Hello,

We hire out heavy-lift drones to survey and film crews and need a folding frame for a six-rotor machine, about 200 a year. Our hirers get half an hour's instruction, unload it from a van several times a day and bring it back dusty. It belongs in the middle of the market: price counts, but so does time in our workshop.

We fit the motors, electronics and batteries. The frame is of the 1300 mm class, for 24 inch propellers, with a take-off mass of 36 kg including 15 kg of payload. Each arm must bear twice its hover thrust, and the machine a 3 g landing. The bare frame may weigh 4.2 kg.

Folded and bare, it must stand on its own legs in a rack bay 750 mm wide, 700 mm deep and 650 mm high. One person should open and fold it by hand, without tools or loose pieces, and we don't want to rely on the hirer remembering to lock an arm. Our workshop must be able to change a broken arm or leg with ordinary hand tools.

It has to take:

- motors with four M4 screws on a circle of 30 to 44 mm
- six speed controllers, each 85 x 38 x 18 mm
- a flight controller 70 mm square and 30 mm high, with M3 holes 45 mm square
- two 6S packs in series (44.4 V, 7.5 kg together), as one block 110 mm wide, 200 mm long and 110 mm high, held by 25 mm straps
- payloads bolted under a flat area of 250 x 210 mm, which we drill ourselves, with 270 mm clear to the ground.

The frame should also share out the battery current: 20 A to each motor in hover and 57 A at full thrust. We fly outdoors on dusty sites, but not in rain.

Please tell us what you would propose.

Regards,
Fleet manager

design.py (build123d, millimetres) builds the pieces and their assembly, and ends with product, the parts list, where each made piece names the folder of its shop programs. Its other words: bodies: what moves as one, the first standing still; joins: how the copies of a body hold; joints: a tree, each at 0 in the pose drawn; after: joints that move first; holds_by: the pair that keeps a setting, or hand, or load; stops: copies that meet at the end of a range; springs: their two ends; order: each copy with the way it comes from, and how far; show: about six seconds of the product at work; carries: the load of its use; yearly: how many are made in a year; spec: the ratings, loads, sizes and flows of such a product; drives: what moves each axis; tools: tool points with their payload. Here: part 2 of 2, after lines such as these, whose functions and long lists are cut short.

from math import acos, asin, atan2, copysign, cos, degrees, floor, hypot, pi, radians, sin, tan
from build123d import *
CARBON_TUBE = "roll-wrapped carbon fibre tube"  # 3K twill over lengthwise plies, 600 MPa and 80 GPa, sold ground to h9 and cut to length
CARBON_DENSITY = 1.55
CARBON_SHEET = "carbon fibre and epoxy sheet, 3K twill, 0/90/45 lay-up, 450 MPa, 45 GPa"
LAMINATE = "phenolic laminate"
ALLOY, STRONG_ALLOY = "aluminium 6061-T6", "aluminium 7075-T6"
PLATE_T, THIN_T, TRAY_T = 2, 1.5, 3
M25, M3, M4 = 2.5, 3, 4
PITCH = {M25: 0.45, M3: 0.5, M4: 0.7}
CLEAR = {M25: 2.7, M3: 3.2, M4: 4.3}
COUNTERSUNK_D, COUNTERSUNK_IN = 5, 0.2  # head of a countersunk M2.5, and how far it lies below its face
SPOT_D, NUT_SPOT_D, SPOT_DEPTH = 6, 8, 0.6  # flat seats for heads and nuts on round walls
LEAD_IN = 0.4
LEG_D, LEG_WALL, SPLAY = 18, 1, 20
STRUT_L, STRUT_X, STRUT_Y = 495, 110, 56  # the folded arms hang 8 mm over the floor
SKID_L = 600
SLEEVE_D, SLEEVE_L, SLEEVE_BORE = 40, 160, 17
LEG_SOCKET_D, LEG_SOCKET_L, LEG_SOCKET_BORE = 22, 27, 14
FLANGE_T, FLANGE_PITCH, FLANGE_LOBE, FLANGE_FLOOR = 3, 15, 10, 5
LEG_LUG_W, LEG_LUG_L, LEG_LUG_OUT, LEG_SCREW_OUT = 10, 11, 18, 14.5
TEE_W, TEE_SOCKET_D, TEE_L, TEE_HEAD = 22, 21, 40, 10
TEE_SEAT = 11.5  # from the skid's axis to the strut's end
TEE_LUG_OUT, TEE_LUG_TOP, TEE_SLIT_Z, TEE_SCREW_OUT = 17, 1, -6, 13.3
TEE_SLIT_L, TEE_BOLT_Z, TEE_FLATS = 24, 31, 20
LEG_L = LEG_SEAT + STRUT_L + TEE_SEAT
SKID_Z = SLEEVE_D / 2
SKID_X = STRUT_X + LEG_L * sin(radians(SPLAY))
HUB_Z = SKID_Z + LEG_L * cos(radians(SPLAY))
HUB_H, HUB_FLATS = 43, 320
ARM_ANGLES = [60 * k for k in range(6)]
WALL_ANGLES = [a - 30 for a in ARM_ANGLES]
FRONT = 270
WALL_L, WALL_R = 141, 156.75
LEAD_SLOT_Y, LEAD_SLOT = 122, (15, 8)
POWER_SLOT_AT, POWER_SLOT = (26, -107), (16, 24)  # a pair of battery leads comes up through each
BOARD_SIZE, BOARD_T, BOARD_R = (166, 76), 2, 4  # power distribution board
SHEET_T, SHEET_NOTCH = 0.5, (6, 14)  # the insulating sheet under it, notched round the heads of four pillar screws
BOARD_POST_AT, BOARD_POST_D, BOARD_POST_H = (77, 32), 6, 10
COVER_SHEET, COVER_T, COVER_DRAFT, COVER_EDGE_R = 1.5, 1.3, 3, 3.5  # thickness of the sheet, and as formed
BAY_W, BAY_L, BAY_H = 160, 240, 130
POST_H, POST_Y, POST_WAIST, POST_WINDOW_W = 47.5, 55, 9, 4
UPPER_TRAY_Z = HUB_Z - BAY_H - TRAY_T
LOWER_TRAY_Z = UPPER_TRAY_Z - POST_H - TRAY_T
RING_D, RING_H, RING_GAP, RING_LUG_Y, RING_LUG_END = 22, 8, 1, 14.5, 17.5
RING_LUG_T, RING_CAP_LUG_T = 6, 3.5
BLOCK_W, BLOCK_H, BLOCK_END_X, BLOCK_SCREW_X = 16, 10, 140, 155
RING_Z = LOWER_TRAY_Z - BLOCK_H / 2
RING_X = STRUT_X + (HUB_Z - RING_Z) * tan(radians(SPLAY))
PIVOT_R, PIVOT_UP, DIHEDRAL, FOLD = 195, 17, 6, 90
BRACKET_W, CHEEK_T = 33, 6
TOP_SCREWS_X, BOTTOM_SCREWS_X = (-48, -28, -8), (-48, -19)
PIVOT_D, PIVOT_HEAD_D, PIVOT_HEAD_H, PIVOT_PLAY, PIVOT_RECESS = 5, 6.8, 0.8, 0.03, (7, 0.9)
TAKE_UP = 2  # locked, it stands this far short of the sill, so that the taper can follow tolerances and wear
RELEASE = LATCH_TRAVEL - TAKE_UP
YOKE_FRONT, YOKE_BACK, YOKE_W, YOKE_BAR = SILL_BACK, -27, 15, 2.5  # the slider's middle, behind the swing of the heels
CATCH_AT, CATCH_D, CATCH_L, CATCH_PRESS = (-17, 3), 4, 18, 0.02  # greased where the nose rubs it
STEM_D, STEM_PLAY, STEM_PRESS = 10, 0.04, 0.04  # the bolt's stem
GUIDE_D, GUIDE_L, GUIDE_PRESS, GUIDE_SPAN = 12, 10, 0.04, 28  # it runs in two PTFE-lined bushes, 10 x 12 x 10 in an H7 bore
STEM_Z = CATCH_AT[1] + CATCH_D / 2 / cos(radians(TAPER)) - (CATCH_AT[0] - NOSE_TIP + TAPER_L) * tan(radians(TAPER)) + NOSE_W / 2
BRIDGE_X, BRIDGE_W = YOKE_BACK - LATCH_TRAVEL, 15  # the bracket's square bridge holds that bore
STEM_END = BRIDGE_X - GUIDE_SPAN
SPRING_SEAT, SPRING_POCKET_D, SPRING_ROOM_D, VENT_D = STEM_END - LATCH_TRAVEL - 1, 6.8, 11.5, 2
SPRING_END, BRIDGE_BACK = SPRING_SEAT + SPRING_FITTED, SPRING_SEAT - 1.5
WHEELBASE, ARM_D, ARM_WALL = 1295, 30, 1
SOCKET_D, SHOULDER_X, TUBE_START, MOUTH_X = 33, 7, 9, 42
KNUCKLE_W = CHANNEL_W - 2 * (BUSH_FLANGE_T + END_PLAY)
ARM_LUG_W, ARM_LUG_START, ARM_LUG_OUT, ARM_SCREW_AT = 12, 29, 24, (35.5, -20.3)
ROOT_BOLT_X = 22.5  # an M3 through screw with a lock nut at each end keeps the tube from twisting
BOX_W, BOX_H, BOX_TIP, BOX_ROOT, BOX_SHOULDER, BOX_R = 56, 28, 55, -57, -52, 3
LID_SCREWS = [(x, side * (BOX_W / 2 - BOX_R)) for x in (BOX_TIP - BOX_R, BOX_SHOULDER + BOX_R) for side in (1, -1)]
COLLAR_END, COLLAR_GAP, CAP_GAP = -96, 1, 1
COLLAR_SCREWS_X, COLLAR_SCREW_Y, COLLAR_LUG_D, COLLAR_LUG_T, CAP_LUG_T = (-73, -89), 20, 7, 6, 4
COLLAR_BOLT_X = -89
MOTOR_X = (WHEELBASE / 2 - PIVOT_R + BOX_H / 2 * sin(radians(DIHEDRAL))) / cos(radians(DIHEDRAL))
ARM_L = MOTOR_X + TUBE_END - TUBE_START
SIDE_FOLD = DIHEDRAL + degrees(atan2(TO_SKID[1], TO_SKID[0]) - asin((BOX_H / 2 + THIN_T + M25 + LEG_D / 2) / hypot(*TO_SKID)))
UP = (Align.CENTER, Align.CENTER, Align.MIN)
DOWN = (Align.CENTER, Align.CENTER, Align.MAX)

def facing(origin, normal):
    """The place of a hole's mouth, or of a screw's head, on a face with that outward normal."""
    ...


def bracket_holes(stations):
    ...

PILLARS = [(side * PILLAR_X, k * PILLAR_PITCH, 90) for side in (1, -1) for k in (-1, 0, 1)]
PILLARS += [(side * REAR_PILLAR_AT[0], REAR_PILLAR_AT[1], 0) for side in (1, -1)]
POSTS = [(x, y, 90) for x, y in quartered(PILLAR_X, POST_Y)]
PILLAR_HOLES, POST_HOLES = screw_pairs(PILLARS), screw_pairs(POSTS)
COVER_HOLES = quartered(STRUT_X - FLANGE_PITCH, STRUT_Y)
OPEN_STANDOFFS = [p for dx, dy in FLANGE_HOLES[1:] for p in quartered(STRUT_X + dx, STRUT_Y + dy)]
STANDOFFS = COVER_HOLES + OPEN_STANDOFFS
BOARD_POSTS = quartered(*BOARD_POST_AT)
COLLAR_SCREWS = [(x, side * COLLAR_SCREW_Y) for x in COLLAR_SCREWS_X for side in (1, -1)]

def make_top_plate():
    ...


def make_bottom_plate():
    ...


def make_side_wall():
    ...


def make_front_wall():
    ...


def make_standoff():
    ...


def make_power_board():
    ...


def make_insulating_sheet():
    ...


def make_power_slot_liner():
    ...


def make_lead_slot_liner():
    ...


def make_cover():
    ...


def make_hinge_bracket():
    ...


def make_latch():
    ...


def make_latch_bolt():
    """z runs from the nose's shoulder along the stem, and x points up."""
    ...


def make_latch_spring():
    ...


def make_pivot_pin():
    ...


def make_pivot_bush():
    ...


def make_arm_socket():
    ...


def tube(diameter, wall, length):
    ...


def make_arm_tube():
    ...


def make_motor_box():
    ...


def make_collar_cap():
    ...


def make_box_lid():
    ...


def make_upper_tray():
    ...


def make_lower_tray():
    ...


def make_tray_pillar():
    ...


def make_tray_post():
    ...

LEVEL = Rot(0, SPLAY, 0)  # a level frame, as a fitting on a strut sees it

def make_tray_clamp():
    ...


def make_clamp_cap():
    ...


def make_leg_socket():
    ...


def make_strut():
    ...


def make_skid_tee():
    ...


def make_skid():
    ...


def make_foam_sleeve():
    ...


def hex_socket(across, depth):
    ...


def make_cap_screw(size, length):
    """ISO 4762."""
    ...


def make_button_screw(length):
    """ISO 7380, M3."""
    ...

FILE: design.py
def make_lock_nut():
    """ISO 10511, M3."""
    with BuildPart() as nut:
        with BuildSketch():
            RegularPolygon(5.5 / 2, 6, major_radius=False)
        extrude(amount=2.4)
        Cylinder(2.6, 4, align=UP)
        Hole(M3 / 2)
    return nut.part


def make_countersunk_screw(length):
    """M2.5 with a hexagon socket; the length takes in its head."""
    with BuildPart() as screw:
        Cylinder(M25 / 2, length, align=DOWN)
        Cone(M25 / 2, COUNTERSUNK_D / 2, (COUNTERSUNK_D - M25) / 2, align=DOWN)
        add(hex_socket(1.5, 1), mode=Mode.SUBTRACT)
    return screw.part


def make_washer():
    """ISO 7089, M3."""
    with BuildPart() as washer:
        add(tube(7, (7 - CLEAR[M3]) / 2, WASHER_T))
    return washer.part


def make_catch_pin():
    with BuildPart() as pin:
        Cylinder(CATCH_D / 2, CATCH_L)
        chamfer(pin.edges().filter_by(GeomType.CIRCLE), LEAD_IN)
    return pin.part


def make_guide_bush():
    with BuildPart() as bush:
        Cylinder((GUIDE_D + GUIDE_PRESS) / 2, GUIDE_L, align=UP)
        chamfer(bush.edges().filter_by(GeomType.CIRCLE), 0.2)
        Hole(STEM_D / 2)
    return bush.part


def make_board_post():
    with BuildPart() as post:
        add(tube(BOARD_POST_D, (BOARD_POST_D - M3) / 2, BOARD_POST_H))
    return post.part


# Places
WASHER_T = 0.5
FLIP = Rot(180, 0, 0)
TOP_Z = HUB_Z + HUB_H
BOARD_Z = HUB_Z + PLATE_T + SHEET_T + BOARD_POST_H
HINGES = [Rot(0, 0, a) * Pos(PIVOT_R, 0, HUB_Z + PIVOT_UP) for a in ARM_ANGLES]
LATCHES = [hinge * Pos(-TAKE_UP, 0, 0) for hinge in HINGES]
ARMS = [hinge * Rot(0, -DIHEDRAL, 0) for hinge in HINGES]
BOXES = [arm * Pos(MOTOR_X, 0, 0) for arm in ARMS]
WALLS = {a: Rot(0, 0, a) * Pos(WALL_R - THIN_T / 2, 0, HUB_Z + HUB_H / 2) * Plane.YZ.location for a in WALL_ANGLES}
LEGS = [Rot(0, 0, a) * Pos(STRUT_X, y, HUB_Z) * Rot(0, -SPLAY, 0) for a in (0, 180) for y in (STRUT_Y, -STRUT_Y)]
RINGS = [leg * Pos(0, 0, (RING_Z - HUB_Z) / cos(radians(SPLAY))) for leg in LEGS]
TEES = [leg * Pos(0, 0, -LEG_L) for leg in LEGS]
SKIDS = [Rot(0, 0, a) * Pos(SKID_X, SKID_L / 2, SKID_Z) * Rot(90, 0, 0) for a in (0, 180)]


def above(points, z):
    return [Pos(x, y, z) for x, y in points]


def below(points, z):
    return [Pos(x, y, z) * FLIP for x, y in points]


def each(frames, *places):
    return [frame * place for frame in frames for place in places]


if __name__ == "__main__":
    side_wall, standoff, board_post = make_side_wall(), make_standoff(), make_board_post()
    power_liner, lead_liner = make_power_slot_liner(), make_lead_slot_liner()
    bracket, latch, spring, pivot, bush, catch = make_hinge_bracket(), make_latch(), make_latch_spring(), make_pivot_pin(), make_pivot_bush(), make_catch_pin()
    bolt, guide = make_latch_bolt(), make_guide_bush()
    socket, arm_tube, box, cap, lid = make_arm_socket(), make_arm_tube(), make_motor_box(), make_collar_cap(), make_box_lid()
    pillar, post, tray_clamp, clamp_cap = make_tray_pillar(), make_tray_post(), make_tray_clamp(), make_clamp_cap()
    leg_socket, strut, tee, skid, sleeve = make_leg_socket(), make_strut(), make_skid_tee(), make_skid(), make_foam_sleeve()
    m25x8, m25x10 = (make_cap_screw(M25, length) for length in (8, 10))
    m4x10 = make_cap_screw(M4, 10)
    m3x6, m3x8, m3x10, m3x12, m3x25, m3x40 = (make_cap_screw(M3, length) for length in (6, 8, 10, 12, 25, 40))
    button, nut, washer = make_button_screw(6), make_lock_nut(), make_washer()
    countersunk = make_countersunk_screw(8)
    seat, tee_seat, far_cheek = SOCKET_D / 2 - SPOT_DEPTH, TEE_FLATS / 2, -BRACKET_W / 2
    assembly = Compound(children=[
        Pos(0, 0, HUB_Z) * make_bottom_plate(),  # Bottom plate-1
        Pos(0, 0, TOP_Z - PLATE_T) * make_top_plate(),  # Top plate-1
        WALLS[FRONT] * make_front_wall(),  # Front wall-1
        *[at * side_wall for a, at in WALLS.items() if a != FRONT],  # Side wall
        *[at * standoff for at in above(STANDOFFS, HUB_Z + PLATE_T)],  # Standoff
        *[at * power_liner for at in above([POWER_SLOT_AT, (-POWER_SLOT_AT[0], POWER_SLOT_AT[1])], HUB_Z + PLATE_T)],  # Power slot liner
        *[at * lead_liner for at in above([(0, LEAD_SLOT_Y), (0, -LEAD_SLOT_Y)], TOP_Z)],  # Lead slot liner
        Pos(0, 0, HUB_Z + PLATE_T) * make_insulating_sheet(),  # Insulating sheet-1
        *[at * board_post for at in above(BOARD_POSTS, HUB_Z + PLATE_T + SHEET_T)],  # Board post
        Pos(0, 0, BOARD_Z) * make_power_board(),  # Power board-1
        Pos(0, 0, TOP_Z) * make_cover(),  # Cover-1
        *[at * bracket for at in HINGES],  # Hinge bracket
        *[at * latch for at in LATCHES],  # Latch
        *[at * bolt for at in each(LATCHES, Pos(YOKE_FRONT, 0, STEM_Z) * Rot(0, -90, 0))],  # Latch bolt
        *[at * guide for at in each(HINGES, *(facing((x, 0, STEM_Z), (1, 0, 0)) for x in (STEM_END, BRIDGE_X - GUIDE_L)))],  # Guide bush
        *[at * spring for at in each(HINGES, facing((SPRING_SEAT, 0, STEM_Z), (1, 0, 0)))],  # Latch spring
        *[at * pivot for at in each(HINGES, facing((0, BRACKET_W / 2 - PIVOT_HEAD_H, 0), (0, 1, 0)))],  # Pivot pin
        *[at * washer for at in each(HINGES, facing((0, far_cheek, 0), (0, -1, 0)))],  # Pivot washer
        *[at * button for at in each(HINGES, facing((0, far_cheek - WASHER_T, 0), (0, -1, 0)))],  # Pivot screw
        *[at * socket for at in ARMS],  # Arm socket
        *[at * bush for at in each(ARMS, *(facing((0, side * KNUCKLE_W / 2, 0), (0, -side, 0)) for side in (1, -1)))],  # Pivot bush
        *[at * catch for at in each(HINGES, facing((CATCH_AT[0], 0, CATCH_AT[1]), (0, 1, 0)))],  # Catch pin
        *[at * arm_tube for at in each(ARMS, Pos(TUBE_START, 0, 0) * Rot(0, 90, 0))],  # Arm tube
        *[at * box for at in BOXES],  # Motor box
        *[at * cap for at in BOXES],  # Collar cap
        *[at * lid for at in each(BOXES, Pos(0, 0, -BOX_H / 2 - THIN_T))],  # Box lid
        *[Pos(x, y, HUB_Z - BAY_H) * Rot(0, 0, a) * pillar for x, y, a in PILLARS],  # Tray pillar
        Pos(0, 0, UPPER_TRAY_Z) * make_upper_tray(),  # Upper tray-1
        *[Pos(x, y, UPPER_TRAY_Z - POST_H) * Rot(0, 0, a) * post for x, y, a in POSTS],  # Tray post
        Pos(0, 0, LOWER_TRAY_Z) * make_lower_tray(),  # Lower tray-1
        *[at * tray_clamp for at in RINGS],  # Tray clamp
        *[at * clamp_cap for at in RINGS],  # Clamp cap
        *[at * leg_socket for at in LEGS],  # Leg socket
        *[at * strut for at in each(TEES, Pos(0, 0, TEE_SEAT))],  # Strut
        *[at * tee for at in TEES],  # Skid tee
        *[at * skid for at in SKIDS],  # Skid
        *[at * sleeve for at in each(SKIDS, Pos(), Pos(0, 0, SKID_L - SLEEVE_L))],  # Foam sleeve
        *[at * m3x8 for at in above(bracket_holes(TOP_SCREWS_X) + OPEN_STANDOFFS, TOP_Z)],  # Top screw
        *[at * m3x8 for at in below(bracket_holes(BOTTOM_SCREWS_X), HUB_Z)],  # Bottom screw
        *[at * m3x10 for at in above(COVER_HOLES, TOP_Z + COVER_T)],  # Cover screw
        *[at * m3x6 for at in below(BOARD_POSTS, HUB_Z) + above(BOARD_POSTS, BOARD_Z + BOARD_T)],  # Board screw
        *[at * m3x12 for at in below(STANDOFFS, HUB_Z - FLANGE_T)],  # Flange screw
        *[at * m3x12 for at in each(ARMS, facing((ARM_SCREW_AT[0], ARM_LUG_W / 2, ARM_SCREW_AT[1]), (0, 1, 0)))],  # Socket screw
        *[at * m3x40 for at in each(ARMS, Pos(ROOT_BOLT_X, 0, seat), Pos(MOTOR_X + COLLAR_BOLT_X, 0, seat))],  # Arm bolt
        *[at * nut for at in each(ARMS, Pos(ROOT_BOLT_X, 0, -seat) * FLIP, Pos(MOTOR_X + COLLAR_BOLT_X, 0, -seat) * FLIP)],  # Arm nut
        *[at * m3x10 for at in each(BOXES, *above(COLLAR_SCREWS, COLLAR_GAP / 2 + CAP_LUG_T))],  # Collar screw
        *[at * m25x8 for at in each(BOXES, *below(LID_SCREWS, -BOX_H / 2 - THIN_T))],  # Lid screw
        *[at * m25x8 for at in above(PILLAR_HOLES, HUB_Z + PLATE_T) + below(PILLAR_HOLES, UPPER_TRAY_Z)],  # Pillar screw
        *[at * m25x8 for at in above(POST_HOLES, UPPER_TRAY_Z + TRAY_T)],  # Post screw
        *[at * countersunk for at in below(POST_HOLES, LOWER_TRAY_Z + COUNTERSUNK_IN)],  # Countersunk screw
        *[at * m4x10 for at in each(RINGS, LEVEL * Pos(BLOCK_SCREW_X - RING_X, 0, BLOCK_H / 2 + TRAY_T))],  # Tray screw
        *[at * m25x10 for at in each(RINGS, *(facing((RING_GAP / 2 + RING_CAP_LUG_T, side * RING_LUG_Y, 0), (1, 0, 0)) for side in (1, -1)))],  # Ring screw
        *[at * m3x10 for at in each(LEGS, facing((LEG_SCREW_OUT, LEG_LUG_W / 2, LEG_LUG_L / 2 - LEG_SOCKET_L), (0, 1, 0)))],  # Leg screw
        *[at * m3x12 for at in each(TEES, Pos(TEE_SCREW_OUT, 0, -TEE_W / 2) * FLIP)],  # Tee screw
        *[at * m3x25 for at in each(TEES, facing((tee_seat, 0, TEE_BOLT_Z), (1, 0, 0)))],  # Tee bolt
        *[at * nut for at in each(TEES, facing((-tee_seat, 0, TEE_BOLT_Z), (-1, 0, 0)))],  # Tee nut
    ])


def made(name, material, finish):
    return name, {"folder": name.lower().replace(" ", "_"), "material": material, "finish": finish}


def bought(standard, *names):
    return [(name, {"bought": standard, "finish": "blackened steel"}) for name in names]


def carbon_tube(name, d, wall, length):
    grams = pi * (d - wall) * wall * length * CARBON_DENSITY / 1000
    return name, {"bought": f"{CARBON_TUBE} {d} x {d - 2 * wall} x {length:.1f}, 3K twill, ground h9", "material": "carbon fibre and epoxy, 600 MPa, 80 GPa",
                  "finish": CARBON, "grams": round(grams, 1)}


def copies(name, first, last=None):
    return [f"{name}-{k}" for k in range(first, (last or first) + 1)]


def share(name, k, count=1):
    """The copies that belong to the k-th arm or leg."""
    return copies(name, (k - 1) * count + 1, k * count)


def point(frame, x=0.0, y=0.0, z=0.0):
    return list((frame * Pos(x, y, z)).position)


def way(frame, x=0.0, y=0.0, z=0.0):
    return list((frame * Pos(x, y, z)).position - frame.position)


def put(names, direction, travel):
    return {"put": names, "from": direction, "travel": travel}


# Each tube lies in a levelling jig while it is drilled through the holes of its fittings and bolted; only then are its clamps tightened.
def arm_steps(k):
    hinge, arm = HINGES[k - 1], ARMS[k - 1]
    out, left, right, up, down = way(arm, x=1), way(arm, y=1), way(arm, y=-1), way(arm, z=1), way(arm, z=-1)
    return [
        {"put": share("Hinge bracket", k)},
        *(put([bush], way(hinge, x=1), 75) for bush in share("Guide bush", k, 2)),
        put(share("Latch", k), way(hinge, z=1), 55),
        {"group": f"sprung bolt {k}", "steps": [
            {"put": share("Latch bolt", k)},
            put(share("Latch spring", k), way(hinge, x=-1), 25)]},
        put([f"@sprung bolt {k}"], way(hinge, x=1), 80),
        {"group": f"socket {k}", "steps": [
            {"put": share("Arm socket", k)},
            put(share("Pivot bush", k, 2)[:1], left, 15),
            put(share("Pivot bush", k, 2)[1:], right, 15),
            put(share("Catch pin", k), left, 30)]},
        put([f"@socket {k}"], way(hinge, x=1), 35),
        put(share("Pivot pin", k), left, 40),
        put(share("Pivot washer", k), right, 10),
        put(share("Pivot screw", k), right, 12),
        put(share("Arm tube", k), out, 40),
        put(share("Motor box", k), out, 50),
        put(share("Collar cap", k), up, 25),
        put(share("Arm bolt", k, 2), up, 45),
        put(share("Socket screw", k), left, 25),
        put(share("Collar screw", k, 4), up, 25),
        put(share("Arm nut", k, 2), down, 15),
        put(share("Box lid", k), down, 15),
        put(share("Lid screw", k, 4), down, 15)]


def leg_steps(k):
    leg = LEGS[k - 1]
    return [
        put(share("Leg screw", k), way(leg, y=1), 20),
        put(share("Clamp cap", k), way(leg, x=1), 20),
        put(share("Ring screw", k, 2), way(leg, x=1), 20)]


def skid_steps(k):
    leg = LEGS[2 * k - 1]
    tees, sleeves = share("Skid tee", k, 2), share("Foam sleeve", k, 2)
    return [
        {"group": f"skid {k}", "steps": [
            {"put": share("Skid", k)},
            put(tees[:1], way(leg, y=1), SKID_L / 2),
            put(tees[1:], way(leg, y=-1), SKID_L / 2),
            put(sleeves[:1], way(leg, y=1), SLEEVE_L + 10),
            put(sleeves[1:], way(leg, y=-1), SLEEVE_L + 10),
            put(share("Strut", k, 2), way(leg, z=1), 35),
            put(share("Tee bolt", k, 2), way(leg, x=1), 30),
            put(share("Tee nut", k, 2), way(leg, x=-1), 12)]},
        put([f"@skid {k}"], way(leg, z=-1), 220),
        put(share("Tee screw", k, 2), way(leg, z=-1), 16)]


SIX, FOUR = range(1, 7), range(1, 5)
SIDE_ARMS = {1: "Skid-1", 4: "Skid-2"}
FOLDS = {k: floor(100 * SIDE_FOLD) / 100 if k in SIDE_ARMS else FOLD for k in SIX}
ARM_PIECES = {"Arm socket": 1, "Pivot bush": 2, "Catch pin": 1, "Arm tube": 1, "Motor box": 1, "Collar cap": 1, "Box lid": 1,
              "Socket screw": 1, "Arm bolt": 2, "Arm nut": 2, "Collar screw": 4, "Lid screw": 4}
CARBON = "#26272b plastic"
BLACK, RED = "#1c1d21 anodised", "#c8141e anodised"
ABOVE, BELOW = [0, 0, 1], [0, 0, -1]
TAKE_OFF_KG, PAYLOAD_KG, BATTERIES_KG, GRAVITY = 36, 15, 7.5, 9.81

# The frame is sold without motors, controllers or batteries, so it has no drives and no cables. The buyer's rail (two 6S packs in series,
# 44.4 V, 120 A in hover and 340 A at full thrust) is bolted to the power board, which has an XT60 socket for each drive (20 A, 57 A at
# full thrust) and an XT30 socket for the flight controller's regulator. Each drive's two 12 AWG leads and its signal lead run under the bracket's
# bridge, through the latch's eye, over the sill and under the pivot pin into the tube; catch pin and heels swing away from them.
product = {
    "name": "Folding carbon hexacopter frame, 1300 mm",
    "yearly": 200,
    "pieces": dict([
        *(made(name, CARBON_SHEET, CARBON) for name in ("Bottom plate", "Top plate")),
        *(made(name, LAMINATE, CARBON) for name in ("Front wall", "Side wall", "Upper tray", "Lower tray", "Box lid")),
        carbon_tube("Arm tube", ARM_D, ARM_WALL, ARM_L),
        carbon_tube("Strut", LEG_D, LEG_WALL, STRUT_L),
        carbon_tube("Skid", LEG_D, LEG_WALL, SKID_L),
        *(made(name, ALLOY, BLACK) for name in ("Standoff", "Motor box", "Collar cap", "Tray pillar", "Tray post", "Tray clamp", "Clamp cap",
                                                "Leg socket", "Skid tee")),
        made("Hinge bracket", STRONG_ALLOY, BLACK),
        made("Arm socket", STRONG_ALLOY, BLACK),
        made("Latch", STRONG_ALLOY, RED),
        made("Latch bolt", STRONG_ALLOY, RED),
        made("Latch spring", "stainless steel 304", "stainless steel"),
        made("Pivot pin", "stainless steel 420", "stainless steel"),
        made("Pivot bush", "phosphor bronze", "bronze"),
        *(made(name, "ABS", "#2a2b30 plastic") for name in ("Cover", "Power slot liner", "Lead slot liner")),
        *(made(name, "FR4", "green plastic") for name in ("Power board", "Insulating sheet")),
        made("Foam sleeve", "foam", "black foam"),
        ("Catch pin", {"bought": "hardened dowel pin 4 m6 x 18, steel, ISO 8734", "material": "hardened steel, 60 HRC", "finish": "ground steel", "grams": 1.8}),
        ("Guide bush", {"bought": "wrapped composite bush 10 x 12 x 10", "material": "mild steel strip with sintered bronze and PTFE lining",
                        "finish": "tin-plated steel", "grams": 2.59}),
        ("Board post", {"bought": "aluminium round spacer M3 x 10, threaded, outside 6", "material": "aluminium", "finish": "plain aluminium", "grams": 0.61,
                        "threads": [{"male": False, "d": M3, "pitch": PITCH[M3], "from": [0, 0, 0], "to": [0, 0, BOARD_POST_H]}]}),
        ("Countersunk screw", {"bought": "countersunk screw M2.5 x 8, hexagon socket, steel", "material": "steel", "finish": "blackened steel", "grams": 0.36,
                               "threads": [{"male": True, "d": M25, "pitch": PITCH[M25], "from": [0, 0, -(COUNTERSUNK_D - M25) / 2], "to": [0, 0, -8]}]}),
        *bought("ISO4762 M2.5x8", "Lid screw", "Pillar screw", "Post screw"),
        *bought("ISO4762 M2.5x10", "Ring screw"),
        *bought("ISO4762 M3x6", "Board screw"),
        *bought("ISO4762 M3x8", "Top screw", "Bottom screw"),
        *bought("ISO4762 M3x10", "Cover screw", "Collar screw", "Leg screw"),
        *bought("ISO4762 M3x12", "Flange screw", "Socket screw", "Tee screw"),
        *bought("ISO4762 M4x10", "Tray screw"),
        *bought("ISO7380 M3x6", "Pivot screw"),
        *bought("ISO4762 M3x25", "Tee bolt"),
        *bought("ISO4762 M3x40", "Arm bolt"),
        *bought("ISO10511 M3", "Arm nut", "Tee nut"),
        *bought("ISO7089 M3", "Pivot washer")]),
    "bodies": {
        "frame": ["Bottom plate-1"],
        **{f"arm {k}": [copy for name, count in ARM_PIECES.items() for copy in share(name, k, count)] for k in SIX},
        **{f"latch {k}": share("Latch", k) + share("Latch bolt", k) for k in SIX}},
    # Each screw without a lock nut takes medium threadlocker, and the foam sleeves are stretched on
    # The cover's four screws go in dry, with a nylon patch, as liquid lockers crack ABS
    "joins": [
        *([copy, plate, "press"] for name, plate in (("Power slot liner", "Bottom plate-1"), ("Lead slot liner", "Top plate-1")) for copy in copies(name, 1, 2)),
        *([copy, f"Arm socket-{k}", "press"] for k in SIX for copy in share("Pivot bush", k, 2) + share("Catch pin", k)),
        *([copy, f"Hinge bracket-{k}", "press"] for k in SIX for copy in share("Guide bush", k, 2)),
        *([f"Latch bolt-{k}", f"Latch-{k}", "press"] for k in SIX),
        *([f"Arm tube-{k}", f"{name}-{k}", "clamp"] for k in SIX for name in ("Arm socket", "Motor box")),
        *([f"Strut-{k}", f"{name}-{k}", "clamp"] for k in FOUR for name in ("Leg socket", "Tray clamp", "Skid tee")),
        *([f"Skid-{(k + 1) // 2}", f"Skid tee-{k}", "clamp"] for k in FOUR),
        *([f"Foam sleeve-{k}", f"Skid-{(k + 1) // 2}", "press"] for k in FOUR)],
    "joints": [
        *({"name": f"fold {k}", "type": "hinge", "on": "frame", "moves": f"arm {k}", "at": point(at), "axis": way(at, y=1), "range": [0, FOLDS[k]],
           "after": {f"release {k}": RELEASE}, "holds_by": [f"Latch bolt-{k}", f"Catch pin-{k}"]} for k, at in zip(SIX, HINGES)),
        *({"name": f"release {k}", "type": "slide", "on": "frame", "moves": f"latch {k}", "at": point(at, BRIDGE_X, 0, STEM_Z), "axis": way(at, x=-1),
           "range": [-TAKE_UP, RELEASE], "after": {f"fold {k}": FOLDS[k]}} for k, at in zip(SIX, HINGES))],
    "stops": [stop for k in SIX for stop in (
        {"joint": f"fold {k}", "at": 0, "between": [f"Arm socket-{k}", f"Hinge bracket-{k}"]},
        {"joint": f"fold {k}", "at": FOLDS[k], "between": [share("Lid screw", k, 4)[0], SIDE_ARMS[k]] if k in SIDE_ARMS else [f"Arm socket-{k}", f"Hinge bracket-{k}"]},
        {"joint": f"release {k}", "at": -TAKE_UP, "between": [f"Latch-{k}", f"Hinge bracket-{k}"]},
        {"joint": f"release {k}", "at": RELEASE, "between": [f"Latch-{k}", f"Hinge bracket-{k}"]})],
    "springs": [{"copy": f"Latch spring-{k}", "from": ["frame", point(at, SPRING_SEAT, 0, STEM_Z)], "to": [f"latch {k}", point(at, SPRING_END, 0, STEM_Z)]}
                for k, at in zip(SIX, HINGES)],
    "order": [
        {"put": ["Bottom plate-1"]},
        put(copies("Power slot liner", 1, 2), ABOVE, 20),
        put(copies("Standoff", 1, 12), ABOVE, 20),
        put(copies("Leg socket", 1, 4), BELOW, 20),
        put(copies("Flange screw", 1, 12), BELOW, 40),
        put(["Insulating sheet-1"], ABOVE, 45),
        put(copies("Board post", 1, 4), ABOVE, 45),
        put(copies("Board screw", 1, 4), BELOW, 15),
        put(copies("Tray pillar", 1, 8), BELOW, 30),
        put(copies("Pillar screw", 1, 16), ABOVE, 50),
        put(["Power board-1"], ABOVE, 40),
        put(copies("Board screw", 5, 8), ABOVE, 40),
        # Each arm comes down a little outboard, so that its lower tab passes the slot, and slides in
        *(step for k, at in zip(SIX, HINGES) for step in (
            {"group": f"arm {k}", "steps": arm_steps(k)},
            {"put": [f"@arm {k}"], "path": [way(at, x=TAKE_UP), way(at, z=60)]})),
        put(copies("Bottom screw", 1, 24), BELOW, 15),
        put(["Front wall-1", *copies("Side wall", 1, 5)], ABOVE, 50),
        put(["Top plate-1"], ABOVE, 30),
        put(copies("Lead slot liner", 1, 2), ABOVE, 20),
        put(copies("Top screw", 1, 44), ABOVE, 25),
        put(["Cover-1"], ABOVE, 20),
        put(copies("Cover screw", 1, 4), ABOVE, 45),
        {"group": "upper tray", "steps": [
            {"put": ["Upper tray-1"]},
            put(copies("Tray post", 1, 4), BELOW, 15),
            put(copies("Post screw", 1, 8), ABOVE, 15)]},
        put(["@upper tray"], BELOW, 20),
        put(copies("Pillar screw", 17, 32), BELOW, 60),
        {"group": "lower tray", "steps": [
            {"put": ["Lower tray-1"]},
            put(copies("Tray clamp", 1, 4), BELOW, 15),
            put(copies("Tray screw", 1, 4), ABOVE, 15)]},
        put(["@lower tray"], BELOW, 20),
        put(copies("Countersunk screw", 1, 8), BELOW, 20),
        *skid_steps(1),
        *skid_steps(2),
        *(step for k in FOUR for step in leg_steps(k))],
    "show": [
        {"move": {f"release {k}": RELEASE for k in SIX}, "seconds": 0.5},
        {"move": {f"fold {k}": FOLDS[k] for k in SIX}, "seconds": 2},
        {"move": {f"release {k}": -TAKE_UP for k in SIX}, "seconds": 0.5},
        # As the arms rise, each catch pin pushes its bolt back, and the bolt snaps over it
        {"move": {f"fold {k}": 38 for k in SIX}, "seconds": 1.5},
        {"move": {name: value for k in SIX for name, value in ((f"fold {k}", 10), (f"release {k}", RELEASE))}, "seconds": 0.7},
        {"move": {f"fold {k}": 0 for k in SIX}, "seconds": 0.5},
        {"move": {f"release {k}": 0 for k in SIX}, "seconds": 0.2}],
    "drives": [],
    "tools": [{"on": "Lower tray-1", "at": [0, 0, LOWER_TRAY_Z + TRAY_T], "payload_kg": PAYLOAD_KG}],
    "carries": [{"on": ["Upper tray-1"], "newtons": round(BATTERIES_KG * GRAVITY)}, {"on": ["Lower tray-1"], "newtons": round(PAYLOAD_KG * GRAVITY)}],
    "spec": {
        "size": [1400, 1250, 580],
        "grams": 3800,
        # Each arm bears twice its share of the take-off weight, and the latch a 0.6 kg drive in a landing of 3 g
        "loads": [{"on": "Motor box-1", "newtons": round(2 * TAKE_OFF_KG * GRAVITY / 6), "way": ABOVE, "at": point(BOXES[0], z=BOX_H / 2)},
                  {"on": "Motor box-2", "newtons": round(3 * 0.6 * GRAVITY), "way": BELOW, "at": point(BOXES[1], z=BOX_H / 2)}]},
}
